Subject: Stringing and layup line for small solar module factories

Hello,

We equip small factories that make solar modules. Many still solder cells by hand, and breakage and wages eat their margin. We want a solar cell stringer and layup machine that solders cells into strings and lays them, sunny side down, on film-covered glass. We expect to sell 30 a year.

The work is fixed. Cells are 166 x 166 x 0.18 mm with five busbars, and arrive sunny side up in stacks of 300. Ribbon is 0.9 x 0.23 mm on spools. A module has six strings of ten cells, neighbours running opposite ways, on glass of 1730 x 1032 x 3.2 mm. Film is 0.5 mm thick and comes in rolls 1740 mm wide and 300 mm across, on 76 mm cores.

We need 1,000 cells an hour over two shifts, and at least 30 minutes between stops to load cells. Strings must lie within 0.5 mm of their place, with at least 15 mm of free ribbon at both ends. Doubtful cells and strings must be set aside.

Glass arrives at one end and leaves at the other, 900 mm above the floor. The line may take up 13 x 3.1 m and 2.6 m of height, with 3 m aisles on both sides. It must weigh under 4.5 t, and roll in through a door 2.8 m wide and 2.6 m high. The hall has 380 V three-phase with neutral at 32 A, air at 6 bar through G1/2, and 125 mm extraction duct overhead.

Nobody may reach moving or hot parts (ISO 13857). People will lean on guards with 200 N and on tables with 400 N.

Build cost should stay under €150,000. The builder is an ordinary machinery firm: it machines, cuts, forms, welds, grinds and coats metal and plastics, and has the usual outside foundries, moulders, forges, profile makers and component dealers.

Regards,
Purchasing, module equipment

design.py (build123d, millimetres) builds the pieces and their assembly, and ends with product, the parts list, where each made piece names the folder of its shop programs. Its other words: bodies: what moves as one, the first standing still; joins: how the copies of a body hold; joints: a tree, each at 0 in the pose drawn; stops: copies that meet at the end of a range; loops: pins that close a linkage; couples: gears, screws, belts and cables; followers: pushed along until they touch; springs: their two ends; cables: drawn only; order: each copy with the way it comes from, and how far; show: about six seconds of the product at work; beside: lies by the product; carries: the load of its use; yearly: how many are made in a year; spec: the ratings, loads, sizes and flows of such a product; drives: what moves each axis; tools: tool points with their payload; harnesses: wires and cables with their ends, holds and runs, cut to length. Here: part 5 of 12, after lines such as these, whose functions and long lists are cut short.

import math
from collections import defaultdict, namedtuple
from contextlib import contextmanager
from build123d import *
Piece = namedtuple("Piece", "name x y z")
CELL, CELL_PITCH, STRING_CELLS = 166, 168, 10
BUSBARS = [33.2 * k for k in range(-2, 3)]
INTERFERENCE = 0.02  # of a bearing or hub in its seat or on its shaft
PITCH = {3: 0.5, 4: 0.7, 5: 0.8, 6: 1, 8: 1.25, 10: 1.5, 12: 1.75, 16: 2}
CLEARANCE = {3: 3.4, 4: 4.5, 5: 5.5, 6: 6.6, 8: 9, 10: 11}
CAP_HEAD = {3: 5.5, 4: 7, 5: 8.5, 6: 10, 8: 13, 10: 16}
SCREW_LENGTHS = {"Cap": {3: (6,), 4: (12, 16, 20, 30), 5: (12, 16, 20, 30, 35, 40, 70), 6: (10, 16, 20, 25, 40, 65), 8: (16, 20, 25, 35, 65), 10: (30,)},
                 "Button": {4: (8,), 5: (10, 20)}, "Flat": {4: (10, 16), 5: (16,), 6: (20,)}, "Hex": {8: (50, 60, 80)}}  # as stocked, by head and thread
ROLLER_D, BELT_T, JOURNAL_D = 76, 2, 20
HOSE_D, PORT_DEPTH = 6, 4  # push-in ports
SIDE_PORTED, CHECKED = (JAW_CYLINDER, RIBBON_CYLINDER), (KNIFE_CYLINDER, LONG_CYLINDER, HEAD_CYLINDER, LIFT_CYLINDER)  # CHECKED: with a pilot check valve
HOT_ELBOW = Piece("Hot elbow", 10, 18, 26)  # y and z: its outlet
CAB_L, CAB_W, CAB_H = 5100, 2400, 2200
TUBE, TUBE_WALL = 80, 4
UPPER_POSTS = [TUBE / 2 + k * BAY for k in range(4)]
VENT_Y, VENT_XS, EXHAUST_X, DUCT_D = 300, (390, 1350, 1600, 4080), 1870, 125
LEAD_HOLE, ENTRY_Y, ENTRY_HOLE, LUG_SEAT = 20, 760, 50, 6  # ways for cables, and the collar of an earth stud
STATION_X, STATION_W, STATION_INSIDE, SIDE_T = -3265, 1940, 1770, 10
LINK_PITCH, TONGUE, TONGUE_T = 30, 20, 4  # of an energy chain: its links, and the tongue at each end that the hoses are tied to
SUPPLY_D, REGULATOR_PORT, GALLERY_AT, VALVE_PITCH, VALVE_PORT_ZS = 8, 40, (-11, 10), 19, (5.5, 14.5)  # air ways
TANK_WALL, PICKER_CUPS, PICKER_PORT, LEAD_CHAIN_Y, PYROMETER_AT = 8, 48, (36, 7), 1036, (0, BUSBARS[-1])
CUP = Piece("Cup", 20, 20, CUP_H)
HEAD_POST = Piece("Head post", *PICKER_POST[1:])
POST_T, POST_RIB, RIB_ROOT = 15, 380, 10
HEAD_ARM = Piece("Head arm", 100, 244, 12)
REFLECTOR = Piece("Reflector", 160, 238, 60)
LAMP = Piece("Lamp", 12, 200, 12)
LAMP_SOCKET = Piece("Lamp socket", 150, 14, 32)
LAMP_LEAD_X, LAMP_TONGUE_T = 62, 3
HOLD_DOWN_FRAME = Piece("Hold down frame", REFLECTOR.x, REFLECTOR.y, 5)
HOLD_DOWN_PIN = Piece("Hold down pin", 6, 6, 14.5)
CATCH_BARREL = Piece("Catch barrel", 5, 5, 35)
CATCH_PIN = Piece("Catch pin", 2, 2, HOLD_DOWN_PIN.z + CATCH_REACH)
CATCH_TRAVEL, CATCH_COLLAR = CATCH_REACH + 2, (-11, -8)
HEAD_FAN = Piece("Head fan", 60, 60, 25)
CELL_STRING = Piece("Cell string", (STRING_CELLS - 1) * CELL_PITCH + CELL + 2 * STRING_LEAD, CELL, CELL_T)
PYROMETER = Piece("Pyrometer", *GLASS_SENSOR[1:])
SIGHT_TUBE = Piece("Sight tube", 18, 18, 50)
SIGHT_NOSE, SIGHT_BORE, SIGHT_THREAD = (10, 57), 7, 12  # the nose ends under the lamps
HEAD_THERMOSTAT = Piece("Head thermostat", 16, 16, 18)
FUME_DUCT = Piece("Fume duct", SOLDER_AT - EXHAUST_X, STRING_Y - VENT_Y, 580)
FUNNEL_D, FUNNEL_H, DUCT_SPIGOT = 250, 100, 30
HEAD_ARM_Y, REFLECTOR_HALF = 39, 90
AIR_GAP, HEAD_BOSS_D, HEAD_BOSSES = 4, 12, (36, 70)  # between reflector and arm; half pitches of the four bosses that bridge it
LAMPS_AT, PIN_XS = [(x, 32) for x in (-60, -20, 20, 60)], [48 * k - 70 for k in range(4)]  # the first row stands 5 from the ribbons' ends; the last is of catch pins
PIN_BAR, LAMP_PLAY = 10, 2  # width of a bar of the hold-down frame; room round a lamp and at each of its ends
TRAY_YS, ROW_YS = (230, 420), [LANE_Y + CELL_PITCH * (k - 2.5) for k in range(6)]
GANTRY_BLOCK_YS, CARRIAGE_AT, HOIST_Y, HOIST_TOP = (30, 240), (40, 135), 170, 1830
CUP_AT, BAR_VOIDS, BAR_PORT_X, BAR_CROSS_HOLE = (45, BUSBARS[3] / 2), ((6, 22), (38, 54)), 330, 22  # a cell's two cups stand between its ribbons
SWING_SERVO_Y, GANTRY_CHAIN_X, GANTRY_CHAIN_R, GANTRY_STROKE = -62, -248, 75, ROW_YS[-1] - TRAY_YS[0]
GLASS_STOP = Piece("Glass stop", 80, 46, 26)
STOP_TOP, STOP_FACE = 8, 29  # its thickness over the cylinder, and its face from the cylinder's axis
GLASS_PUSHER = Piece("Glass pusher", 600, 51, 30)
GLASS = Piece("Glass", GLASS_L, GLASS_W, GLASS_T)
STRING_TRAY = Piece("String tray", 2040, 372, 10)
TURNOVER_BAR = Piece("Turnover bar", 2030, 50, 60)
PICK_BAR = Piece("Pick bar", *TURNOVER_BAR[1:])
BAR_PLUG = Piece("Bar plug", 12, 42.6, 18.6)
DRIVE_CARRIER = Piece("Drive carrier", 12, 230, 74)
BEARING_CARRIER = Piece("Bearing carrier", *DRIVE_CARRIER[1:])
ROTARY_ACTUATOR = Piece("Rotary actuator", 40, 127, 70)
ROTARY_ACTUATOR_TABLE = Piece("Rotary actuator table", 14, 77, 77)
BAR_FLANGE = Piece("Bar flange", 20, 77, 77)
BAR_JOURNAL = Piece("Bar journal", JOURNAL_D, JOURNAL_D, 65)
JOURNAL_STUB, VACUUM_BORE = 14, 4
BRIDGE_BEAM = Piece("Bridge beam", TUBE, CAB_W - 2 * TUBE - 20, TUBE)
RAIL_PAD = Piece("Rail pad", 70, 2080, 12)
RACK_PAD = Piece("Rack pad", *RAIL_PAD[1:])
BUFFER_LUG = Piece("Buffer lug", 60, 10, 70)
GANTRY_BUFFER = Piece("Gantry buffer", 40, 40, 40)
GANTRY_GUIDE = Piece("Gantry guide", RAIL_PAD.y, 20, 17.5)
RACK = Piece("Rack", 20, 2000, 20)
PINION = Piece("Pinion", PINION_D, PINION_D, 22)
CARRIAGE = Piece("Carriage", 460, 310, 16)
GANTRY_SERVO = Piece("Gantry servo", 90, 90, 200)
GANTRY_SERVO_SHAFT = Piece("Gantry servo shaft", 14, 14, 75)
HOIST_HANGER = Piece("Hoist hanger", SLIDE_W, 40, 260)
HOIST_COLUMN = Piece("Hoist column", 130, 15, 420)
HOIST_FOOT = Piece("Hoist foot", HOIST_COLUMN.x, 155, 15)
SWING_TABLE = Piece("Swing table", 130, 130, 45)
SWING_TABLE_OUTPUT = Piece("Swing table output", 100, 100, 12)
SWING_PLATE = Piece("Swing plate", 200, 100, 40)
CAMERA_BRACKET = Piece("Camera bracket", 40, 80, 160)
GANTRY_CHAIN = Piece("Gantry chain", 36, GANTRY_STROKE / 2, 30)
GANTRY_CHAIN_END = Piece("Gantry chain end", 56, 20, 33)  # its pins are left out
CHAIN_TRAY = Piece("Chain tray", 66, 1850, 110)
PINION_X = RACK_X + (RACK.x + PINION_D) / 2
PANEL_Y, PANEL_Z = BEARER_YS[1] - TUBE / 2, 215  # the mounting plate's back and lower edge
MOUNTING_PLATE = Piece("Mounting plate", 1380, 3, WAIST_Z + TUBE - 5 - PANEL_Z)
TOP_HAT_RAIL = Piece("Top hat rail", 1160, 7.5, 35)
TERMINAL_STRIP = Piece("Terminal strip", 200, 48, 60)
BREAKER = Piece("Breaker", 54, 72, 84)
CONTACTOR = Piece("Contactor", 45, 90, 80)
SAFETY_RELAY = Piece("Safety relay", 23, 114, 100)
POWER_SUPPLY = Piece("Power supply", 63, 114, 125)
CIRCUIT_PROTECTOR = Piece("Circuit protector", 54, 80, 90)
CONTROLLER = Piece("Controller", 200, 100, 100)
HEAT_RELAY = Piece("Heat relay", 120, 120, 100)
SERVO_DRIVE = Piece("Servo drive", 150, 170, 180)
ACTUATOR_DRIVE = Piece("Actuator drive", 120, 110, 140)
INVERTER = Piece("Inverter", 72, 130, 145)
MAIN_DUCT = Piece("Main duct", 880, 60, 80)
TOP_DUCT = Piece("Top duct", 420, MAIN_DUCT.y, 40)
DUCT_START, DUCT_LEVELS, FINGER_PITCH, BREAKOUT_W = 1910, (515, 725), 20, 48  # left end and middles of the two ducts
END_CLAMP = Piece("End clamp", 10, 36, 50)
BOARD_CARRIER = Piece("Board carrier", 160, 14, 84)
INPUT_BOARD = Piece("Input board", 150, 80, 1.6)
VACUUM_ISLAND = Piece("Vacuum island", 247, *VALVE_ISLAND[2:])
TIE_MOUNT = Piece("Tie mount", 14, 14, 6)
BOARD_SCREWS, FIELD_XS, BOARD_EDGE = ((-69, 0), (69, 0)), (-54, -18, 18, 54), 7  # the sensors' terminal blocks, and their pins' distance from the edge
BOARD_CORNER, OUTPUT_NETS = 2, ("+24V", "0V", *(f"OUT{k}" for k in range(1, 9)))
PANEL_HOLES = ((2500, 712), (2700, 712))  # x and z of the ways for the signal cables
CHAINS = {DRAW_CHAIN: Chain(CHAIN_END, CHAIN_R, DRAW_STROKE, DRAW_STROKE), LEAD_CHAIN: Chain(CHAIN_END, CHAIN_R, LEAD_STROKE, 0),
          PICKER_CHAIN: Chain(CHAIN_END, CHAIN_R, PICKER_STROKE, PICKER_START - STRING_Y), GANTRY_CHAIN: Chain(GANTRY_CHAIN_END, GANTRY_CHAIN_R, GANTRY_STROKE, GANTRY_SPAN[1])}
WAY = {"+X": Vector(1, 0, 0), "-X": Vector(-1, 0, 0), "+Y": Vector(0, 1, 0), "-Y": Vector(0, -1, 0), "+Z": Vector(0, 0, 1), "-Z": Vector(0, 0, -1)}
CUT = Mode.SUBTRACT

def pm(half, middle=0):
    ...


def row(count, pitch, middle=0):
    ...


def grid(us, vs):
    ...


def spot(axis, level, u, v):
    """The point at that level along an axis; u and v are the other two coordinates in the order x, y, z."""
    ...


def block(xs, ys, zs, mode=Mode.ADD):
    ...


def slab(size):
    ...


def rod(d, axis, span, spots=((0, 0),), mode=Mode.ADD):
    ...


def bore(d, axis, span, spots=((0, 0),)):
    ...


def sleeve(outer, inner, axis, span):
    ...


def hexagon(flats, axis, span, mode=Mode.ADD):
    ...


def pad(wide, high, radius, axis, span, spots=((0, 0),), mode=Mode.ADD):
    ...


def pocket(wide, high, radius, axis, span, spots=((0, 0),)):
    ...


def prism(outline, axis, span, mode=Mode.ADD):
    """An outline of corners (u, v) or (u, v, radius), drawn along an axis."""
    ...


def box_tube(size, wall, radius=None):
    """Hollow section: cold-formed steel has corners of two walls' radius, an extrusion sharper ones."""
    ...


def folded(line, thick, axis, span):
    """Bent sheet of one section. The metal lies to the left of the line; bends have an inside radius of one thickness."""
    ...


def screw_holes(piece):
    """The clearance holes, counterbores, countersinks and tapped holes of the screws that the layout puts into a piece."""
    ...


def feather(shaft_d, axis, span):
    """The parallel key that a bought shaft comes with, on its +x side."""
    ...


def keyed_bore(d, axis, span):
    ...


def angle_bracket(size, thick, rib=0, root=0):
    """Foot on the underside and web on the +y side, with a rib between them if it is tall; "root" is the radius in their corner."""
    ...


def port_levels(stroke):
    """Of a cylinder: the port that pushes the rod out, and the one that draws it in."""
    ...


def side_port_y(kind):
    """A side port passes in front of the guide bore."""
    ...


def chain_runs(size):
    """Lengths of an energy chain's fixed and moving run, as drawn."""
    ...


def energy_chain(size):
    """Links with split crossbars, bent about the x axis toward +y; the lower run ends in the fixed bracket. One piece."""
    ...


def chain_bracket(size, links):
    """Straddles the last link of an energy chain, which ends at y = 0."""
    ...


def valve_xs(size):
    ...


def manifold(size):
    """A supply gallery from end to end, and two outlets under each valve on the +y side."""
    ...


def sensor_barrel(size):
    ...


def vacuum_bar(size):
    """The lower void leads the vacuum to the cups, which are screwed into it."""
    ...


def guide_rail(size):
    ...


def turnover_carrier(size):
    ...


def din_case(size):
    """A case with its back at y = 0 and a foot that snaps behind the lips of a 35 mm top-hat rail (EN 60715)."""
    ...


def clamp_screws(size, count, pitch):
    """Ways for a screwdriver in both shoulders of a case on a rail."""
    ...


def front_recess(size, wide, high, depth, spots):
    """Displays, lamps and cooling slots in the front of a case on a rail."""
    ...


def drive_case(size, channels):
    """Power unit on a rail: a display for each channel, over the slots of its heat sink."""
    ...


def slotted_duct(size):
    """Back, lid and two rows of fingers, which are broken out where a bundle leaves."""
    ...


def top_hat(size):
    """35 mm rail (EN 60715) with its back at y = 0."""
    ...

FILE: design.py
def make_head_post():
    """Carries the lamp head's cylinder."""
    with BuildPart() as part:
        angle_bracket(HEAD_POST, POST_T, POST_RIB)
        screw_holes(HEAD_POST)
    return part.part


def make_head_arm():
    """Carries the reflector on four bosses; the fan's air comes down the hole and sweeps the gap between the two."""
    with BuildPart() as part:
        pad(HEAD_ARM.x, HEAD_ARM.y, 6, "Z", (0, HEAD_ARM.z))
        block(pm(HEAD_ARM.x / 2), pm(REFLECTOR_HALF + 10, HEAD_ARM_Y), (0, AIR_GAP), CUT)
        rod(HEAD_BOSS_D, "Z", (0, AIR_GAP), grid(pm(HEAD_BOSSES[0]), pm(HEAD_BOSSES[1], HEAD_ARM_Y)))
        bore(56, "Z", (0, HEAD_ARM.z), [(0, HEAD_ARM_Y)])
        screw_holes(HEAD_ARM)
    return part.part


def make_reflector():
    """Polished hat section; the lamps pass through its walls."""
    with BuildPart() as part:
        wall = REFLECTOR_HALF - 1
        folded([(-REFLECTOR.y / 2, 0), (-wall, 0), (-wall, REFLECTOR.z - 1), (wall, REFLECTOR.z - 1), (wall, 0), (REFLECTOR.y / 2, 0)], 1, "X", pm(REFLECTOR.x / 2))
        bore(LAMP.x + LAMP_PLAY, "Y", pm(REFLECTOR.y / 2), LAMPS_AT)
        bore(PYROMETER.x + 2, "Z", (REFLECTOR.z - 1, REFLECTOR.z), [PYROMETER_AT])
        pocket(50, 4, 1.9, "Z", (REFLECTOR.z - 1, REFLECTOR.z), grid(0, row(4, 10)))
        screw_holes(REFLECTOR)
    return part.part


def make_lamp():
    """Lamp with its recessed caps."""
    with BuildPart() as part:
        rod(LAMP.x, "Y", pm(LAMP.y / 2))
        for end in pm(LAMP.y / 2):
            bore(4.2, "Y", pm(3, end))
    return part.part


def make_lamp_socket():
    """Its sprung R7s contacts hold one end of the lamps; the cable is tied to one of its two tongues."""
    with BuildPart() as part:
        pad(LAMP_SOCKET.x, LAMP_SOCKET.z, 4, "Y", (0, LAMP_SOCKET.y), [(0, 35)])
        end = LAMP.y / 2 - REFLECTOR_HALF
        bore(LAMP.x + LAMP_PLAY, "Y", (0, end + LAMP_PLAY), LAMPS_AT)
        rod(4, "Y", (end - 3, end + LAMP_PLAY), LAMPS_AT)
        pad(22, 50, 3, "Y", (0, LAMP_TONGUE_T), grid(pm(LAMP_LEAD_X), 70))
        screw_holes(LAMP_SOCKET)
    return part.part


def make_hold_down_frame():
    """Its four bars carry the pins, and the light passes between them."""
    with BuildPart() as part:
        slab(HOLD_DOWN_FRAME)
        pitch = PIN_XS[1] - PIN_XS[0]
        pocket(pitch - PIN_BAR, 176, 4, "Z", (0, HOLD_DOWN_FRAME.z), [(x - pitch / 2, 0) for x in PIN_XS[1:]])
        screw_holes(HOLD_DOWN_FRAME)
    return part.part

def make_hold_down_pin():
    """Drawn tip up."""
    with BuildPart() as part:
        rod(4, "Z", (-5, 0))
        hexagon(HOLD_DOWN_PIN.x, "Z", (0, 6))
        rod(2, "Z", (6, HOLD_DOWN_PIN.z))
    return part.part


def make_catch_barrel():
    """Threaded barrel of a long-stroke plunger, drawn tip up."""
    with BuildPart() as part:
        rod(CATCH_BARREL.x, "Z", (-CATCH_BARREL.z, 0))
        hexagon(7, "Z", (0, 6))
        bore(CATCH_PIN.x + 0.06, "Z", (CATCH_COLLAR[1], 6))
        bore(3.1, "Z", (CATCH_COLLAR[0] - CATCH_TRAVEL, CATCH_COLLAR[1]))
    return part.part


def make_catch_pin():
    """Holds its ribbon on the cell before the gripper lets go."""
    with BuildPart() as part:
        rod(CATCH_PIN.x, "Z", (CATCH_COLLAR[1], CATCH_PIN.z))
        rod(3, "Z", CATCH_COLLAR)
    return part.part


def make_head_fan():
    """Cools the reflector."""
    with BuildPart() as part:
        pad(HEAD_FAN.x, HEAD_FAN.y, 4, "Z", (0, HEAD_FAN.z))
        bore(56, "Z", (0, HEAD_FAN.z))
        rod(26, "Z", (0, HEAD_FAN.z))
        with Locations((0, 0, 2)), PolarLocations(20, 4, 45):
            Box(20, 4, 4)
        screw_holes(HEAD_FAN)
    return part.part


def make_pyrometer():
    """Looks down its sight tube at the rear ribbon."""
    with BuildPart() as part:
        sensor_barrel(PYROMETER)
    return part.part


def make_sight_tube():
    """Stands the pyrometer off the hot head, and screens it from the lamps' light."""
    with BuildPart() as part:
        rod(SIGHT_TUBE.x, "Z", (0, SIGHT_TUBE.z))
        rod(SIGHT_THREAD, "Z", (-HEAD_ARM.z, 0))
        rod(SIGHT_NOSE[0], "Z", (-SIGHT_NOSE[1], 0))
        bore(SIGHT_BORE, "Z", (-SIGHT_NOSE[1], SIGHT_TUBE.z))
        screw_holes(SIGHT_TUBE)
    return part.part


def make_head_thermostat():
    """Bimetal cut-out that drops both contactors if the lamps stay on."""
    with BuildPart() as part:
        rod(4, "Z", (-6, 0))
        hexagon(HEAD_THERMOSTAT.x, "Z", (0, 5))
        rod(HEAD_THERMOSTAT.x - 1, "Z", (5, HEAD_THERMOSTAT.z))
    return part.part


def make_fume_duct():
    """From a funnel over the lamp head to the exhaust collar; the origin is under the roof. A spigot enters the collar, and two straps lie under the cross beams."""
    with BuildPart() as part:
        level, (stay, strap) = -TUBE - 3 - DUCT_D / 2, (x - EXHAUST_X for x in UPPER_POSTS[1:3])
        with BuildLine() as path:
            FilletPolyline((0, 0, 0), (0, 0, level), (FUME_DUCT.x, 0, level), (FUME_DUCT.x, FUME_DUCT.y, level), (FUME_DUCT.x, FUME_DUCT.y, -FUME_DUCT.z), radius=DUCT_D)
        with BuildSketch():
            Circle(DUCT_D / 2)
            Circle(DUCT_D / 2 - 2, mode=CUT)
        sweep(path=path.line)
        with Locations((FUME_DUCT.x, FUME_DUCT.y, -FUME_DUCT.z - FUNNEL_H / 2)):
            Cone(FUNNEL_D / 2, DUCT_D / 2, FUNNEL_H)
            Cone(FUNNEL_D / 2 - 2, DUCT_D / 2 - 2, FUNNEL_H, mode=CUT)
        block(pm(15, strap), pm(90), (-TUBE - 4, -TUBE))
        block((stay - 30, -47), pm(15), (-TUBE - 4, -TUBE))
        sleeve(DUCT_D - 2, DUCT_D - 8, "Z", (-15, -1))
        sleeve(DUCT_D - 5, DUCT_D - 8, "Z", (-1, DUCT_SPIGOT))
        screw_holes(FUME_DUCT)
    return part.part


def make_cell_string():
    """The work."""
    with BuildPart() as part:
        pad(CELL, CELL, 8, "Z", (0, CELL_STRING.z), grid(row(STRING_CELLS, CELL_PITCH), 0))
        for y in BUSBARS:
            block(pm(CELL_STRING.x / 2), pm(0.45, y), (0, CELL_STRING.z))
    return part.part


def make_glass_stop():
    """Rises between the belts; its apron, in front of the cylinder's plate, halts the glass. The origin is on that plate."""
    with BuildPart() as part:
        back, foot = GLASS_STOP.y - STOP_FACE, STOP_TOP - GLASS_STOP.z
        prism([(-STOP_FACE, foot), (10 - STOP_FACE, foot), (10 - STOP_FACE, 0), (back, 0), (back, STOP_TOP), (-STOP_FACE, STOP_TOP)], "X", pm(GLASS_STOP.x / 2))
        screw_holes(GLASS_STOP)
    return part.part


def make_glass_pusher():
    """Squares the glass from the side while the belts still run under it; both ends have a lead-in."""
    with BuildPart() as part:
        end, (back, face) = GLASS_PUSHER.x / 2, pm(GLASS_PUSHER.y / 2)
        prism([(-end, back), (end, back), (end, face - 20), (end - 50, face), (50 - end, face), (-end, face - 20)], "Z", (0, GLASS_PUSHER.z))
        screw_holes(GLASS_PUSHER)
    return part.part


def make_glass():
    """The work."""
    with BuildPart() as part:
        slab(GLASS)
    return part.part


def make_string_tray():
    """One pocket for good strings that wait, one for rejects."""
    with BuildPart() as part:
        slab(STRING_TRAY)
        pocket(STRING_TRAY.x - 16, CELL + 6, 6, "Z", (STRING_TRAY.z - 2, STRING_TRAY.z), grid(0, pm((TRAY_YS[1] - TRAY_YS[0]) / 2)))
        screw_holes(STRING_TRAY)
    return part.part


def make_turnover_bar():
    """The vacuum comes through the journal and a plugged cross hole."""
    with BuildPart() as part:
        vacuum_bar(TURNOVER_BAR)
        bore(4, "Z", (0, TURNOVER_BAR.z / 2), [(TURNOVER_BAR.x / 2 - BAR_CROSS_HOLE, 0)])
        screw_holes(TURNOVER_BAR)
    return part.part


def make_pick_bar():
    """The vacuum enters by a fitting in its front."""
    with BuildPart() as part:
        vacuum_bar(PICK_BAR)
        screw_holes(PICK_BAR)
    return part.part


def make_bar_plug():
    """Shuts an end of a bar's vacuum void."""
    with BuildPart() as part:
        pad(BAR_PLUG.y, BAR_PLUG.z, 2, "X", pm(BAR_PLUG.x / 2))
    return part.part


def make_drive_carrier():
    """Stands on a lift cylinder and carries the rotary actuator; the origin is on the bar's axis."""
    with BuildPart() as part:
        turnover_carrier(DRIVE_CARRIER)
        screw_holes(DRIVE_CARRIER)
    return part.part


def make_bearing_carrier():
    """Stands on a lift cylinder and carries the bar's far bearing."""
    with BuildPart() as part:
        turnover_carrier(BEARING_CARRIER)
        bore(JOURNAL_D + 4, "X", pm(BEARING_CARRIER.x))
        screw_holes(BEARING_CARRIER)
    return part.part


def make_rotary_actuator():
    """Case, its back at x = 0."""
    with BuildPart() as part:
        pad(ROTARY_ACTUATOR.y, ROTARY_ACTUATOR.z, 4, "X", (0, ROTARY_ACTUATOR.x))
        rod(10, "Y", (ROTARY_ACTUATOR.y / 2, ROTARY_ACTUATOR.y / 2 + 20), grid(ROTARY_ACTUATOR.x / 2, pm(18)))
        bore(HOSE_D + 0.2, "Y", pm(PORT_DEPTH, -ROTARY_ACTUATOR.y / 2), grid(ROTARY_ACTUATOR.x - 8, pm(18)))
        bore(30.1, "X", (14.95, ROTARY_ACTUATOR.x))
        bore(40.1, "X", (14.95, 30.05))
        screw_holes(ROTARY_ACTUATOR)
    return part.part


def make_rotary_actuator_table():
    """Table and pinion."""
    with BuildPart() as part:
        rod(ROTARY_ACTUATOR_TABLE.y, "X", (ROTARY_ACTUATOR.x + 0.1, ROTARY_ACTUATOR.x + ROTARY_ACTUATOR_TABLE.x))
        rod(30, "X", (15, ROTARY_ACTUATOR.x + 1))
        rod(40, "X", (15, 30))
        screw_holes(ROTARY_ACTUATOR_TABLE)
    return part.part


def make_bar_flange():
    """Joins the bar's end to the actuator's table."""
    with BuildPart() as part:
        rod(BAR_FLANGE.y, "X", pm(BAR_FLANGE.x / 2))
        screw_holes(BAR_FLANGE)
    return part.part


def make_bar_journal():
    """Screwed into the bar's far end; the vacuum passes through it."""
    with BuildPart() as part:
        rod(8, "Z", (-JOURNAL_STUB, 0))
        rod(BAR_JOURNAL.x, "Z", (0, BAR_JOURNAL.z))
        chamfer(part.edges().sort_by(Axis.Z)[-1], 1)
        bore(VACUUM_BORE, "Z", (-JOURNAL_STUB, BAR_JOURNAL.z))
        screw_holes(BAR_JOURNAL)
    return part.part


def make_bridge_beam():
    """Lies on the runways."""
    with BuildPart() as part:
        box_tube(BRIDGE_BEAM, TUBE_WALL)
    return part.part


def make_rail_pad():
    """Welded on a bridge beam, and machined flat after welding."""
    with BuildPart() as part:
        slab(RAIL_PAD)
        screw_holes(RAIL_PAD)
    return part.part


def make_rack_pad():
    """The same, tapped for rail and rack."""
    with BuildPart() as part:
        slab(RACK_PAD)
        screw_holes(RACK_PAD)
    return part.part


def make_buffer_lug():
    """Carries an end buffer of the gantry."""
    with BuildPart() as part:
        slab(BUFFER_LUG)
        screw_holes(BUFFER_LUG)
    return part.part


def make_gantry_buffer():
    """End stop of the gantry, on the rack's side, away from the cables."""
    with BuildPart() as part:
        rod(GANTRY_BUFFER.x, "Z", (0, GANTRY_BUFFER.z))
        rod(8, "Z", (-10, 0))
    return part.part


def make_gantry_guide():
    """Rail."""
    with BuildPart() as part:
        guide_rail(GANTRY_GUIDE)
        screw_holes(GANTRY_GUIDE)
    return part.part


def make_rack():
    """Rack, to its pitch line."""
    with BuildPart() as part:
        slab(RACK)
        screw_holes(RACK)
    return part.part


def make_pinion():
    """Keyed pinion, to its pitch circle."""
    with BuildPart() as part:
        rod(PINION.x - 0.2, "Z", (0, PINION.z))
        keyed_bore(GANTRY_SERVO_SHAFT.x - INTERFERENCE, "Z", (0, PINION.z))
    return part.part


def make_carriage():
    """Rides on four blocks; the hoist passes through its window, and its ear drives the energy chain."""
    with BuildPart() as part:
        (left, right), (front, back), ear = pm(CARRIAGE.x / 2), pm(CARRIAGE.y / 2), GANTRY_CHAIN_X - CARRIAGE_AT[0] - 30
        prism([(ear, front, 10), (right, front, 10), (right, back, 10), (left, back, 10), (left, front + 60, 12), (ear, front + 60, 10)], "Z", (0, CARRIAGE.z))
        pocket(140, 120, 8, "Z", (0, CARRIAGE.z), [(-CARRIAGE_AT[0], HOIST_Y - 59 - CARRIAGE_AT[1])])
        bore(50, "Z", (0, CARRIAGE.z), [(PINION_X - CARRIAGE_AT[0], 0), (-85 - CARRIAGE_AT[0], HOIST_Y + 35 - CARRIAGE_AT[1])])
        screw_holes(CARRIAGE)
    return part.part


def make_gantry_chain():
    """Carries the gantry's cables and vacuum."""
    with BuildPart() as part:
        energy_chain(GANTRY_CHAIN)
    return part.part


def make_gantry_chain_end():
    """Moving bracket."""
    with BuildPart() as part:
        chain_bracket(GANTRY_CHAIN_END, GANTRY_CHAIN)
    return part.part


def make_chain_tray():
    """Trough for the gantry's chain, welded to a bridge beam's flank."""
    with BuildPart() as part:
        near, far = pm(CHAIN_TRAY.x / 2)
        folded([(near, 0), (far, 0), (far, CHAIN_TRAY.z)], 4, "Y", pm(CHAIN_TRAY.y / 2))
        screw_holes(CHAIN_TRAY)
    return part.part


def make_gantry_servo():
    """Case, its flange on z = 0."""
    with BuildPart() as part:
        rod(GANTRY_SERVO.x, "Z", (0, 8))
        rod(60, "Z", (8, 80))
        pad(60, 60, 8, "Z", (80, GANTRY_SERVO.z))
        rod(50, "Z", (-5, 0))
        bore(14.1, "Z", (-5, 30))
        bore(40.1, "Z", (19.95, 30.05))
        screw_holes(GANTRY_SERVO)
    return part.part


def make_gantry_servo_shaft():
    """Output shaft with its key."""
    with BuildPart() as part:
        tip = 30 - GANTRY_SERVO_SHAFT.z
        rod(GANTRY_SERVO_SHAFT.x, "Z", (tip, 30))
        rod(40, "Z", (20, 30))
        feather(GANTRY_SERVO_SHAFT.x, "Z", (tip + 2, tip + PINION.z))
    return part.part


def make_hoist_hanger():
    """Hangs under the carriage and carries the hoist slide."""
    with BuildPart() as part:
        slab(HOIST_HANGER)
        screw_holes(HOIST_HANGER)
    return part.part


def make_hoist_column():
    """Reaches from the saddle down to the rotary table."""
    with BuildPart() as part:
        slab(HOIST_COLUMN)
        screw_holes(HOIST_COLUMN)
    return part.part


def make_hoist_foot():
    """Carries the rotary table; its notch clears the table's servo and hollow shaft."""
    with BuildPart() as part:
        pad(HOIST_FOOT.x, HOIST_FOOT.y, 2, "Z", (0, HOIST_FOOT.z))
        pocket(66, SWING_TABLE.y + 66, 11, "Z", (0, HOIST_FOOT.z), [(0, -HOIST_FOOT.y / 2)])
        screw_holes(HOIST_FOOT)
    return part.part


def make_swing_table():
    """Case and servo."""
    with BuildPart() as part:
        pad(SWING_TABLE.x, SWING_TABLE.y, 8, "Z", (0, SWING_TABLE.z))
        pad(60, 60, 8, "Z", (0, SWING_TABLE.z + 125), [(0, SWING_SERVO_Y)])
        bore(50, "Z", (0, SWING_TABLE.z))
        bore(80.1, "Z", (0, 30))
        bore(100.1, "Z", (14.95, 30.05))
        screw_holes(SWING_TABLE)
    return part.part


def make_swing_table_output():
    """Output flange on its crossed-roller bearing."""
    with BuildPart() as part:
        rod(SWING_TABLE_OUTPUT.x, "Z", (0, SWING_TABLE_OUTPUT.z - 0.1))
        rod(80, "Z", (0, SWING_TABLE_OUTPUT.z + 30))
        rod(SWING_TABLE_OUTPUT.x, "Z", (SWING_TABLE_OUTPUT.z + 15, SWING_TABLE_OUTPUT.z + 30))
        bore(50, "Z", (0, SWING_TABLE_OUTPUT.z + 30))
        screw_holes(SWING_TABLE_OUTPUT)
    return part.part


def make_swing_plate():
    """Between the rotary table and the trim slide; the cables leave the hollow shaft through its slot."""
    with BuildPart() as part:
        pad(SWING_PLATE.x, SWING_PLATE.y, 20, "Z", (0, SWING_PLATE.z))
        pocket(40, SWING_PLATE.y + 40, 19, "Z", (4, SWING_PLATE.z), [(0, SWING_PLATE.y / 2)])
        screw_holes(SWING_PLATE)
    return part.part


def make_camera_bracket():
    """Holds a layup camera beside the pick bar, at its working distance over the corner of the string."""
    with BuildPart() as part:
        angle_bracket(CAMERA_BRACKET, 8, root=12)
        screw_holes(CAMERA_BRACKET)
    return part.part


def make_mounting_plate():
    """Hangs from the middle bearer."""
    with BuildPart() as part:
        slab(MOUNTING_PLATE)
        pocket(150, 36, 17, "Y", pm(MOUNTING_PLATE.y), [(x - CAB_L / 2, z - PANEL_Z) for x, z in PANEL_HOLES])
        screw_holes(MOUNTING_PLATE)
    return part.part


def make_top_hat_rail():
    """Carries the cabinet's controls."""
    with BuildPart() as part:
        top_hat(TOP_HAT_RAIL)
        screw_holes(TOP_HAT_RAIL)
    return part.part


def make_terminal_strip():
    """Terminals side by side, with a channel for their bridges."""
    with BuildPart() as part:
        din_case(TERMINAL_STRIP)
        front_recess(TERMINAL_STRIP, 0.8, TERMINAL_STRIP.z, 18, grid(row(31, TERMINAL_STRIP.x / 32), 0))
        front_recess(TERMINAL_STRIP, TERMINAL_STRIP.x, 6, 18, [(0, 0)])
    return part.part


def make_breaker():
    """For heat, drives or controls; one toggle works its three poles."""
    with BuildPart() as part:
        din_case(BREAKER)
        clamp_screws(BREAKER, 3, BREAKER.x / 3)
        front_recess(BREAKER, 10, 22, 3, grid(row(3, BREAKER.x / 3), 0))
        block(pm(BREAKER.x / 2 - 3), (-BREAKER.y - 8, 3 - BREAKER.y), (3, 9))
    return part.part


def make_contactor():
    """One of two in series; a window shows its armature."""
    with BuildPart() as part:
        din_case(CONTACTOR)
        clamp_screws(CONTACTOR, 4, 11)
        front_recess(CONTACTOR, 12, 16, 3, [(0, 0)])
    return part.part


def make_safety_relay():
    """Watches doors and stop buttons."""
    with BuildPart() as part:
        din_case(SAFETY_RELAY)
        clamp_screws(SAFETY_RELAY, 4, 5)
        front_recess(SAFETY_RELAY, 3, 3, 1, grid(0, row(3, 10)))
    return part.part


def make_power_supply():
    """Control supply."""
    with BuildPart() as part:
        din_case(POWER_SUPPLY)
        clamp_screws(POWER_SUPPLY, 4, 10)
        front_recess(POWER_SUPPLY, 45, 3, 6, grid(0, row(7, 9)))
    return part.part


def make_circuit_protector():
    """Electronic fuses of the 24 V circuits, with a row of five lit reset keys."""
    with BuildPart() as part:
        din_case(CIRCUIT_PROTECTOR)
        clamp_screws(CIRCUIT_PROTECTOR, 8, 5.2)
        front_recess(CIRCUIT_PROTECTOR, 6, 12, 1, grid(row(5, 9), 0))
    return part.part


def make_controller():
    """With a display, and a lamp window for its inputs and for its outputs."""
    with BuildPart() as part:
        din_case(CONTROLLER)
        clamp_screws(CONTROLLER, 16, 10)
        front_recess(CONTROLLER, 60, 36, 1, [(-55, 0)])
        front_recess(CONTROLLER, 100, 6, 1, grid(38, pm(15)))
    return part.part


def make_heat_relay():
    """Switches lamps and heaters."""
    with BuildPart() as part:
        drive_case(HEAT_RELAY, 7)
        clamp_screws(HEAT_RELAY, 7, 16)
    return part.part


def make_servo_drive():
    """Feeds four servos."""
    with BuildPart() as part:
        drive_case(SERVO_DRIVE, 4)
    return part.part


def make_actuator_drive():
    """Feeds the small actuators."""
    with BuildPart() as part:
        drive_case(ACTUATOR_DRIVE, 6)
    return part.part


def make_inverter():
    """Feeds the belts of the glass lane."""
    with BuildPart() as part:
        drive_case(INVERTER, 1)
    return part.part


def make_main_duct():
    """Between the two rows of units."""
    with BuildPart() as part:
        slotted_duct(MAIN_DUCT)
    return part.part


def make_top_duct():
    """Over breakers, contactors and safety relay."""
    with BuildPart() as part:
        slotted_duct(TOP_DUCT)
    return part.part


def make_end_clamp():
    """Keeps the units from sliding along their rail."""
    with BuildPart() as part:
        din_case(END_CLAMP)
    return part.part


def make_board_carrier():
    """Its rim and two bosses bear the board."""
    with BuildPart() as part:
        din_case(BOARD_CARRIER)
        block(pm(BOARD_CARRIER.x / 2), (-BOARD_CARRIER.y, -1), pm(BOARD_CARRIER.z / 2))
        pocket(INPUT_BOARD.x - 4, INPUT_BOARD.y - 4, 2, "Y", (-BOARD_CARRIER.y, -6))
        rod(8, "Y", (-BOARD_CARRIER.y, -6), BOARD_SCREWS)
        screw_holes(BOARD_CARRIER)
    return part.part


def make_input_board():
    """Eight opto-coupled 24 V inputs."""
    with BuildPart() as part:
        pad(INPUT_BOARD.x, INPUT_BOARD.y, BOARD_CORNER, "Z", (0, INPUT_BOARD.z))
        screw_holes(INPUT_BOARD)
    return part.part


def make_vacuum_island():
    """Valves and ejectors of one deck."""
    with BuildPart() as part:
        manifold(VACUUM_ISLAND)
    return part.part


def make_tie_mount():
    """A cable tie passes under its bridge."""
    with BuildPart() as part:
        pad(TIE_MOUNT.x, TIE_MOUNT.y, 2, "Z", (0, TIE_MOUNT.z))
        rod(4, "Z", (-6, 0))
        for wide, deep in ((TIE_MOUNT.x, 3), (3, TIE_MOUNT.y)):
            block(pm(wide), pm(deep), (2, 4), CUT)
    return part.part


# -------------------- Fitting --------------------


PLACES, COPIES, HOLES, BODIES, SCREWS = defaultdict(list), defaultdict(list), defaultdict(list), defaultdict(list, frame=[]), {}
JOINS, JOINTS, STOPS, LOOPS, COUPLES, DRIVES, TOOLS, SPRINGS, FOLLOWERS, CABLES, HARNESSES, ORDER = ([] for _ in range(12))
DATUMS, STEPS, GROUND, BREAKOUTS = [Location()], [ORDER], ["frame"], defaultdict(list)


class Copy(str):
    """A copy's name, with its piece, place and body."""


@contextmanager
def datum(x=0, y=0, z=0, along="+X", up="+Z"):
    """Places and ways inside are counted from this point, with x and z as given."""
    DATUMS.append(DATUMS[-1] * Plane((x, y, z), x_dir=WAY[along], z_dir=WAY[up]).location)
    yield
    DATUMS.pop()


@contextmanager
def within(copy):
    """Places and ways inside are counted in a copy's own coordinates."""
    DATUMS.append(copy.place)
    yield
    DATUMS.pop()


@contextmanager
def bench(name, way="+Z", travel=40):
    """What is fitted inside is built aside, and then brought in as one."""
    STEPS.append([])
    yield
    steps = STEPS.pop()
    STEPS[-1] += [{"group": name, "steps": steps}, {"put": ["@" + name], **way_in(way, travel)}]


def plain(vector):
    return [round(k, 3) + 0.0 for k in vector]


def point(x=0, y=0, z=0):
    return plain((DATUMS[-1] * Pos(x, y, z)).position)


def heading(way, place=None):
    place = place or DATUMS[-1]
    return plain((place * Pos(WAY[way])).position - place.position)


def way_in(way, travel):
    """A way is the name of a direction, a list of straight moves from the place outward, or a word such as "wound"."""
    if isinstance(way, list):
        return {"path": [plain(Vector(point(*move)) - Vector(point())) for move in way]}
    return {"from": heading(way), "travel": travel} if way in WAY else {"in_place": way}


def enter(piece, place, body):
    PLACES[piece.name].append(place)
    copy = Copy(f"{piece.name}-{len(PLACES[piece.name])}")
    copy.piece, copy.place, copy.body = piece, place, body
    BODIES[body].append(copy)
    COPIES[piece].append(copy)
    return copy


def last(piece):
    """The copy of a piece that was fitted last."""
    return COPIES[piece][-1]


def placed(name, shape):
    """All copies of a piece, each in its place."""
    return [place * shape for place in PLACES[name]]


def fit(piece, x=0, y=0, z=0, way="+Z", body=None, turn=(0, 0, 0), travel=40, **joins):
    """Puts a copy in its place, coming from "way" ("with": along with the copy before), and joins it: weld=[...], glue=[...]."""
    copy = enter(piece, DATUMS[-1] * Location((x, y, z), turn), body or GROUND[-1])
    if way == "with":
        STEPS[-1][-1]["put"].append(copy)
    else:
        STEPS[-1].append({"put": [copy], **way_in(way, travel)})
    JOINS.extend([copy, other, how] for how, others in joins.items() for other in others)
    return copy


def drill(copy, kind, d, tool, start, depth):
    """Notes a hole in a copy's piece, along -z of the place "tool", from "start" below it."""
    local = copy.place.inverse() * tool
    hole = (kind, d, tuple(plain((local * Pos(0, 0, -start)).position)), tuple(heading("-Z", local)), depth)
    if hole not in HOLES[copy.piece.name]:
        HOLES[copy.piece.name].append(hole)


def screw_in(copies, place, depth, aside):
    """The step that turns screws in along -z of a place; "aside" is a move, or a list of moves, by which they come there."""
    out = heading("+Z", place)
    STEPS[-1].append({"put": copies, **({"path": [plain(Vector(out) * (depth + 10)), *way_in(aside if isinstance(aside, list) else [aside], 0)["path"]]} if aside else {"from": out, "travel": depth})})


def screw(top, under, d, way, spots, seat=None, grip=None, head="Cap", sink=0, bite=None, via=(), aside=None, through=None, play=0, via_d=None):
    """Screws "top" to "under". Way, spots and the level of the seat are in top's own coordinates; "grip" runs from there
    to the tapped face, "sink" is the depth of a counterbore, "bite" the least length of thread, "through" a thickness that is tapped right through,
    "play" what the holes are larger by for setting, and "via_d" a wider hole in the pieces between."""
    size, axis = top.piece, way[1]
    low, high = {"X": pm(size.x / 2), "Y": pm(size.y / 2), "Z": (0, size.z)}[axis]
    seat = (low if way[0] == "+" else high) if seat is None else seat
    grip = high - low if grip is None else grip
    length = next(k for k in SCREW_LENGTHS[head][d] if k >= grip - sink + (bite or 1.4 * d))
    name = f"{head} screw M{d}x{length}"
    SCREWS[name] = (head, d, length)
    copies = []
    for u, v in spots:
        tool = top.place * Plane(spot(axis, seat, u, v), z_dir=-WAY[way]).location
        copies.append(enter(Piece(name, d, d, length), tool * Pos(0, 0, -sink), under.body))
        for copy in (top, *via) if grip else ():
            drill(copy, "clearance", via_d if via_d and copy in via else CLEARANCE[d] + play, tool, 0, grip)
        if sink:
            drill(top, "counterbore", CAP_HEAD[d] + 1 + 2 * play, tool, 0, sink)
        if head == "Flat":
            drill(top, "countersink", round(2.24 * d, 2), tool, 0, 0.62 * d)
        drill(under, "tap", d, tool, grip, through or length + sink - grip + 2 * PITCH[d])
    screw_in(copies, tool, length + sink, aside)
    return copies


def stud(piece, under, d, depth, x, y, z, turn=(0, 0, 0), aside=None, kind="tap", sink=0):
    """Screws a unit in by its own stud, which points down its z from its origin; "sink" is how far that lies under the face."""
    place = DATUMS[-1] * Location((x, y, z), turn)
    copy = enter(piece, place * Pos(0, 0, -sink), under.body)
    drill(under, kind, d, place, 0, depth)
    screw_in([copy], place, depth, aside)
    return copy


def joint(name, kind, on, way, at=(0, 0, 0), span=None, **words):
    """A joint, which moves the body of the same name."""
    JOINTS.append({"name": name, "type": kind, "on": on, "moves": name, "at": point(*at), "axis": heading(way), **({"range": list(span)} if span else {}), **words})


def stop(name, at, *between):
    STOPS.append({"joint": name, "at": at, "between": list(between)})


def drive(name, by, rated, peak, speed, brake=False):
    DRIVES.append({"joint": name, "by": list(by), "rated": rated, "peak": peak, "speed": speed, "brake": brake})


def threads(piece, male, tapped=True):
    found = [{"male": False, "d": d, "pitch": PITCH[d], "from": list(mouth), "to": plain(Vector(mouth) + Vector(way) * depth)}
             for kind, d, mouth, way, depth in HOLES[piece.name] if tapped and kind == "tap"]
    if male:
        found.append({"male": True, "d": male[0], "pitch": PITCH[male[0]], "from": [0, 0, 0], "to": [0, 0, -male[1]]})
    return {"threads": found} if found else {}


def flow(medium, bar, bore_d, *mouths):
    """A passage between two mouths, each a copy and a point in its own coordinates."""
    inlet, outlet = (plain((copy.place * Pos(*at)).position) for copy, at in mouths)
    return {"of": medium, "bar": bar, "in": inlet, "out": outlet, "bore": bore_d}


def vacuum_flow(fitting):
    """From a fitting to the first cup of its body."""
    cup = next(cup for cup in COPIES[CUP] if cup.body == fitting.body)
    return flow("air", -0.6, 2, (fitting, (0, 0, 4)), (cup, (0, 0, CUP.z - 4)))


def made(piece, material, finish, male=None, tapped=False, **words):
    return piece.name, {"folder": piece.name.lower().replace(" ", "_").replace("-", "_"), "material": material, "finish": finish, **threads(piece, male, tapped), **words}


def bought(piece, name, finish=None, grams=None, male=None, **words):
    return piece.name, {"bought": name, **({"finish": finish, "grams": grams} if finish else {}), **threads(piece, male), **words}


# -------------------- Wiring --------------------


STAND_OUT = {"M8": 30, "M12 power": 46, "M12": 40, "M17": 52, "RJ45": 22, "pluggable": 10, "ferrule": 5, "ring": 11}  # from a socket's mouth to the free cable
Cable = namedtuple("Cable", "kind d colours amps")
PHASES, DIN_47100 = ("brown", "black", "grey"), ("white", "brown", "green", "yellow", "grey", "pink", "blue", "red", "black", "violet")
# Single-cable servos: the encoder's pair is twisted and lies in a screen of its own, inside the outer one; each screen has its pin at both ends.
SERVO_CABLE = Cable("10x0.5 screened hybrid servo chain cable, data pair twisted and screened apart", 9.4, (*PHASES, "green-yellow", "yellow", "green", "white", "blue", "red", "violet"), 2.8)
MOTOR_CABLE = Cable("4x1.5 cable", 8, (*PHASES, "green-yellow"), 0.4)
FEEDER = Cable("5x2.5 cable", 10.6, (*PHASES, "blue", "green-yellow"), 7)
CONTROL_CABLE = Cable("8x1 cable", 9.5, DIN_47100, 3)
VALVE_CABLE = Cable("8x0.25 cable", 6.3, DIN_47100, 0.2)
SENSOR_CABLE = Cable("4x0.34 flex cable", 5.2, ("brown", "white", "blue", "black"), 0.1)
BUS_CABLE = Cable("Cat6 robot cable", 5.5, (), 0)
HOSE, SUPPLY_HOSE = Cable("PU hose 6x4", HOSE_D, (), 0), Cable("PU hose 8x5.5", SUPPLY_D, (), 0)
HOT_HOSE = Cable("PTFE hose 6x4", HOSE_D, (), 0)
WIRE_D, WIRE_COLOURS = {0.75: 2.3, 1.5: 3, 2.5: 3.6, 4: 4.2, 6: 4.8}, {"PE": "green-yellow", "N": "blue", "+24V": "red", "SAFE24": "orange", "0V": "white"}
TIE_ROUND, TIE_HOLE, TIE_DEPTH = 40, 5, 8  # the deepest bar that a cable tie goes round; its holes in a wall
FLOOR_COVER = "grey braid"
CONTROLS_24, GUARDS_24, STATION_24, VALVES_24, DRIVES_24, SPOOLS_24 = FUSED_24 = "+24V F4", "+24V F5", "+24V F6", "SAFE24 F7", "SAFE24 F8", "SAFE24 F9"
DUMP_NETS = (VALVES_24, None, "0V")
MAINS_CABLE = Cable("5x6 cable", 14.8, FEEDER.colours, 18)
LAMP_CABLE = Cable("5x1 silicone cable", 8.2, FEEDER.colours, 4.6)
HEATER_CABLE = Cable("3x0.5 PTFE cable", 4, ("brown", "blue", "green-yellow"), 2.7)
THERMOCOUPLE_CABLE = Cable("2x0.25 PTFE cable", 2.8, ("green", "white"), 0)
ACTUATOR_CABLE = Cable("8x0.25 robot cable", 6.3, DIN_47100, 1.2)
SPOOL_CABLE, SPOOL_NETS = Cable("4x0.5 screened twisted-pair cable", 6.7, ("red", "black", "white", "blue"), 3), (SPOOLS_24, "0V", "CAN high", "CAN low")


def phases(stage=""):
    """Stages: 1 and 2 behind the contactors; 3, 4 and 5 behind the breakers of heat, drives and controls."""
    return [f"{stage}L{k}" for k in (1, 2, 3)]


def motor_nets(name):
    return [f"{name} U", f"{name} V", f"{name} W", "PE"]


def servo_nets(name, braked=True):
    others = ("outer screen", "data screen", "data+", "data-", *("brake+", "brake-") * braked)
    return [*motor_nets(name), *(f"{name} {other}" for other in others)]


def field_nets(k):
    """The cores of the k-th sensor cable on the input board."""
    return "SENSOR+", f"IN{2 * k}", "0V", f"IN{2 * k - 1}"


def both(name):
    """The two hoses of a cylinder."""
    return name + " out", name + " in"


def cylinder_port(case, k):
    kind = next(kind for kind in STROKES if kind.case is case.piece)
    level = port_levels(kind.stroke)[k]
    return (case, (-case.piece.x / 2, side_port_y(kind.bore), level), "-X") if case.piece in SIDE_PORTED else (case, (0, -case.piece.y / 2, level), "-Y")


def fitting_port(fitting):
    size = fitting.piece
    return (fitting, (0, size.y, size.z), "+Y") if size is HOT_ELBOW else (fitting, (0, 0, size.z), "+Z")


def valve_port(island, valve, k):
    return island, (valve_xs(island.piece)[valve], island.piece.y / 2, VALVE_PORT_ZS[1 - k]), "+Y"


def end_port(copy, reach, at):
    """A port in the end face at x = reach."""
    return copy, (reach - math.copysign(PORT_DEPTH, reach), *at), "+X" if reach > 0 else "-X"


def air_link(name, hose, start, finish):
    """A harness of one hose, whose run is to be led into "port"."""
    link = Harness(name)
    link.hose("port", start, finish, hose)
    return link.lay("port feed", 4.5 * hose.d)

class Harness:
    """Ends, cables and runs, laid after the last step so far. Cables take the pins of an end in turn."""

    def __init__(self, name):
        self.name, self.after, self.taken = name, STEPS[-1][-1]["put"][-1], defaultdict(int)
        self.ends, self.holds, self.places, self.seats = {}, {}, {}, {}
        self.runs, self.wires, self.cables, self.strands = [], [], [], []
        HARNESSES.append(self)

    def end(self, name, copy, by, at, out, pins="+X", **words):
        """A plug, terminal or fitting; its place and ways are in the copy's own coordinates."""
        words |= {"keyed": "numbered label"} if by.startswith(("M", "RJ45", "pluggable")) else {}
        with within(copy):
            self.ends[name] = {"on": copy, "by": by, "at": point(*at), "out": heading(out), "row": heading("+Y" if pins[1] == out[1] else pins), **words}
            way = Vector(heading(out))
            self.places[name] = Vector(point(*at)) + way * next((reach for kind, reach in STAND_OUT.items() if by.startswith(kind)), 0), way

    def terminal(self, name, unit, by, x, y, out="-Z"):
        """An end on the underside or the top of a unit on a rail, made up after threading."""
        self.end(name, unit, by, (x, y, WAY[out].Z * unit.piece.z / 2), out, fitted_in_place=True, **({"pitch": 5.2} if by == "ferrule" else {}))

    def board(self, name, board, ref, x, out):
        """A terminal block at the upper or lower edge of a board."""
        with within(board):
            self.ends[name] = {"board": board, "ref": ref, "out": heading(out)}
            self.places[name] = Vector(point(x, WAY[out].Y * (board.piece.y / 2 + 2), 6)), Vector(heading(out))

    def lug(self, name, stud, out):
        self.end(name, stud, "ring M6", (0, 0, LUG_SEAT), out, "+Z")

    def made_up_early(self, copy, *names):
        """These ends are plugged as soon as the copy is in, while they are still open to the hand."""
        for name in names:
            self.ends[name]["after"] = copy

    def pin(self, end):
        self.taken[end] += 1
        return str(self.taken[end])

    def cable(self, cable, start, finish, nets=()):
        """A net of None leaves its pin at the far end free."""
        far = [self.pin(finish) for net in nets]
        cores = [[net, self.pin(start), pin, colour, 0 if net.endswith(("PE", "screen", "data+", "data-")) else cable.amps] for net, pin, colour in zip(nets, far, cable.colours) if net]
        self.cables.append({"kind": cable.kind, "d": cable.d, "from": start, "to": finish, **({"cores": cores} if cores else {})})
        self.strands.append((start, finish, cable.d))

    def wire(self, net, start, finish, mm2, amps=0):
        self.wires.append([net, f"{start}.{self.pin(start)}", f"{finish}.{self.pin(finish)}", f"{mm2:g} mm2 {WIRE_COLOURS.get(net.split()[0].split('>')[0], 'black')}", 0 if net == "PE" else amps])
        self.strands.append((start, finish, WIRE_D[mm2]))

    def lay(self, start, radius, **words):
        return Run(self, start, radius, words)

    def fan(self, hold, radius, *names, slack=0, **move):
        """Runs from a hold to several ends, by way of one corner if a move is given."""
        for name in names:
            run = self.lay(hold, radius)
            (run.to(**move) if move else run).into(name, slack)

    def gather(self, hold, radius, *names):
        """Runs from several ends to a hold."""
        for name in names:
            self.lay(name, radius).into(hold)

    def break_out(self, duct, name):
        """Opens the fingers of a duct opposite an end, and gives the words for the run that passes there."""
        at, out = self.places[name]
        x = (duct.place.inverse() * Pos(at)).position.X + duct.piece.x / 2
        BREAKOUTS[duct.piece].append((round(x / FINGER_PITCH), duct.piece.z * (out.Z < 0)))
        return {"dressed": True, "in": duct}

    def branch(self, duct, fork, name):
        """A run between a fork in a duct and an end above or below the duct."""
        at, along = self.places[fork]
        start, finish = (fork, name) if (self.places[name][0] - at).dot(along) > 0 else (name, fork)
        self.lay(start, 20, **self.break_out(duct, name)).into(finish)

    def hose(self, name, start, finish, hose=HOSE):
        """A hose between two ports, each given as copy, place and way."""
        for end, (copy, at, out) in ((name + " feed", start), (name, finish)):
            self.end(end, copy, "fitting", at, out)
        self.cable(hose, name + " feed", name)

    def cylinder(self, name, island, valve, case):
        for k, end in enumerate(both(name)):
            self.hose(end, valve_port(island, valve, k), cylinder_port(case, k))

    def feeds(self, *names):
        return [end for end in self.ends if end.endswith(" feed") and end.startswith(names or "")]

    def strands_in(self, run):
        """The diameters of what passes along a run, the thickest first."""
        side, others = {run.finish}, [{other.start, other.finish} for other in self.runs if other is not run]
        while more := [pair for pair in others if len(pair & side) == 1]:
            side = side.union(*more)
        return sorted((d for start, finish, d in self.strands if (start in side) != (finish in side)), reverse=True)

    def words(self):
        """The harness with each tied bundle lying on its seat, and each run cut to length."""
        bundles, at, runs = [self.strands_in(run) for run in self.runs], {name: place[0] for name, place in self.places.items()}, []
        for name, (seat, normal) in self.seats.items():
            at[name] = seat + normal * max(max(sum(ds[:2]), 1.2 * math.hypot(*ds) * (len(ds) > 1)) / 2 + 0.3 for run, ds in zip(self.runs, bundles) if name in run[:2])
        for run, ds in zip(self.runs, bundles):
            points = rounded([at[run.start], *run.corners, at[run.finish]], run.radius)
            length = round(1.002 * sum((b - a).length for a, b in zip(points, points[1:])) + run.slack, 1)
            runs.append({"via": [run.start, length, *map(plain, points[1:-1]), run.finish], **(run.words or ({"cover": "ties"} if len(ds) > 3 else {}))})
        holds = {name: {**hold, "at": plain(at[name]), "along": plain(self.places[name][1])} for name, hold in self.holds.items()}
        return {"name": self.name, "after": self.after, "ends": self.ends, "holds": holds, "runs": runs, "wires": self.wires, "cables": self.cables}


def rounded(corners, largest):
    """Points along a line whose corners are rounded as far as its sides allow."""
    points, sides = corners[:1], [b - a for a, b in zip(corners, corners[1:])]
    turns = [0, *(a.get_angle(b) for a, b in zip(sides, sides[1:])), 0]
    reaches = [math.tan(math.radians(turn / 2)) for turn in turns]
    for k in (k for k, turn in enumerate(turns) if turn > 1):
        radius = min(largest, *(sides[j].length / (reaches[j] + reaches[j + 1]) for j in (k - 1, k)))
        way, normal, steps = sides[k - 1].normalized(), sides[k - 1].cross(sides[k]).normalized(), math.ceil(turns[k] / 25)
        first = corners[k] - way * radius * reaches[k]
        for angle in (math.radians(turns[k] * j / steps) for j in range(steps + 1)):
            points.append(first + (way * math.sin(angle) + normal.cross(way) * (1 - math.cos(angle))) * radius)
    return [corners[0], *(b for a, b in zip(points, points[1:]) if min((b - a).length, (b - corners[-1]).length) > 2), corners[-1]]


Span = namedtuple("Span", "start finish corners radius slack words")


class Run:
    """A bundle that the fitter leads from corner to corner, with bends of one radius. A move names the coordinates that change."""

    def __init__(self, harness, start, radius, words):
        self.harness, self.start, self.radius, self.words, self.corners = harness, start, radius, words, [harness.places[start][0]]

    def to(self, **move):
        here = dict(zip("xyz", (DATUMS[-1].inverse() * Pos(self.corners[-1])).position))
        self.corners.append(Vector(point(**here | move)))
        return self

    def reach(self, name, slack=0):
        self.harness.runs.append(Span(self.start, name, self.corners[1:-1], self.radius, slack, self.words))
        self.start, self.corners = name, self.corners[-1:]
        return self

    def into(self, name, slack=0):
        """Turns onto the line of an end or a hold, and runs into it."""
        (start, out), (at, way) = self.harness.places[self.start], self.harness.places[name]
        back = way if name in self.harness.ends else -way
        if len(self.corners) == 1 and out.dot(back) < -0.9:
            lead = min(self.radius, (at - start).dot(out) / 3)
            self.corners += [start + out * lead, at + back * lead]
        else:
            if len(self.corners) == 1:
                self.corners.append(start + out * max(self.radius, (at + back * self.radius - start).dot(out)))
            corner = at + back * max(0.8 * self.radius, (self.corners[-1] - at).dot(back))
            self.corners += [corner] * ((corner - self.corners[-1]).length > 8)
        self.corners.append(at)
        return self.reach(name, slack)

    def hold(self, name, slack=0, **words):
        name = name or f"tie {len(self.harness.holds) + 1}"
        self.harness.holds[name], self.harness.places[name] = words, (self.corners[-1], (self.corners[-1] - self.corners[-2]).normalized())
        return self.reach(name, slack)

    def fork(self, name, **move):
        return self.to(**move).hold(name)

    def through(self, duct, forks):
        """Along a duct that lies in x; "forks" gives the place of each fork, and the ends that branch off there."""
        for x, names in forks.items():
            self.fork(f"{duct.piece.name.lower()} {x}", x=x)
            self.words = {"dressed": True, "in": duct}
            for name in names:
                self.harness.branch(duct, self.start, name)
        self.words = {"dressed": True, "cover": "sleeve"}
        return self

    def tie(self, copy, name=None, face=None, slack=0, **move):
        """A cable tie at each of the places along one axis; the last takes the name. It goes round a slim bar, and else through two holes.
        "face" is the way and level of the seat in the copy's own coordinates, where that isn't a side of its box."""
        (axis, levels), = move.items()
        levels = levels if isinstance(levels, (list, tuple)) else [levels]
        for level in levels:
            self.to(**{axis: level}).hold(name if level == levels[-1] else None, slack, tie=copy)
            at, along = self.harness.places[self.start]
            own, sizes = (copy.place.inverse() * Pos(at)).position, dict(zip("XYZ", copy.piece[1:]))
            thin, wide, _ = sorted(sizes.values())
            plate = thin <= 20 and wide > 100
            sides = {way: sizes[way[1]] / 2 + WAY[way].Z * sizes["Z"] / 2 for way in WAY if sizes[way[1]] == thin or not plate}
            way, height = face or max(sides.items(), key=lambda side: own.dot(WAY[side[0]]) - side[1])
            normal = Vector(heading(way, copy.place))
            seat = at - normal * (own.dot(WAY[way]) - height)
            self.harness.seats[self.start] = seat, normal
            if face or wide > 100 or sizes[way[1]] > TIE_ROUND:
                d = thin if plate and thin == SIDE_T else TIE_HOLE
                for side in pm(d + 1):
                    drill(copy, "clearance", d, Plane(seat + normal.cross(along) * side, z_dir=normal).location, 0, thin if plate else 2 * TIE_DEPTH if face else TIE_DEPTH)
        return self

    def mount(self, copy, way, gap, name=None, slack=0, **move):
        """A cable tie on a mount that is screwed into a face of the copy; the face looks toward "way", "gap" from the run."""
        self.to(**move)
        at, normal = self.corners[-1], WAY[way]
        with datum(*(at - normal * gap), "+Y" if way[1] == "X" else "+X", way):
            saddle = self.harness.after = stud(TIE_MOUNT, copy, 4, 8, 0, 0, 0, aside=(0, 0, 20))
        self.hold(name, slack, tie=saddle)
        self.harness.seats[self.start] = at - normal * (gap - TIE_MOUNT.z), normal
        return self

    def chain(self, chain, bracket):
        """Through an energy chain, from the tie on the tongue of its fixed end to that of its moving bracket."""
        out, up = (Vector(heading(way, chain.place)) for way in ("+Y", "+Z"))
        radius = CHAINS[chain.piece].radius
        ends = [(chain.place * Pos(0, -chain_runs(chain.piece)[0] - TONGUE / 2, -radius)).position, (bracket.place * Pos(0, -TONGUE / 2, 0)).position]
        for copy, at, inward in zip((chain, bracket), ends, (up, -up)):
            self.harness.holds[copy], self.harness.places[copy], self.harness.seats[copy] = {"tie": copy}, (at, out), (at - inward * (chain.piece.z / 2 - TONGUE_T), inward)
        self.into(chain)
        bend = [at + out * ((chain.place.position - at).dot(out) + radius) for at in ends]
        self.harness.runs.append(Span(chain, bracket, bend, radius, 0, {"chain": True}))
        self.start, self.corners = bracket, ends[1:]
        return self
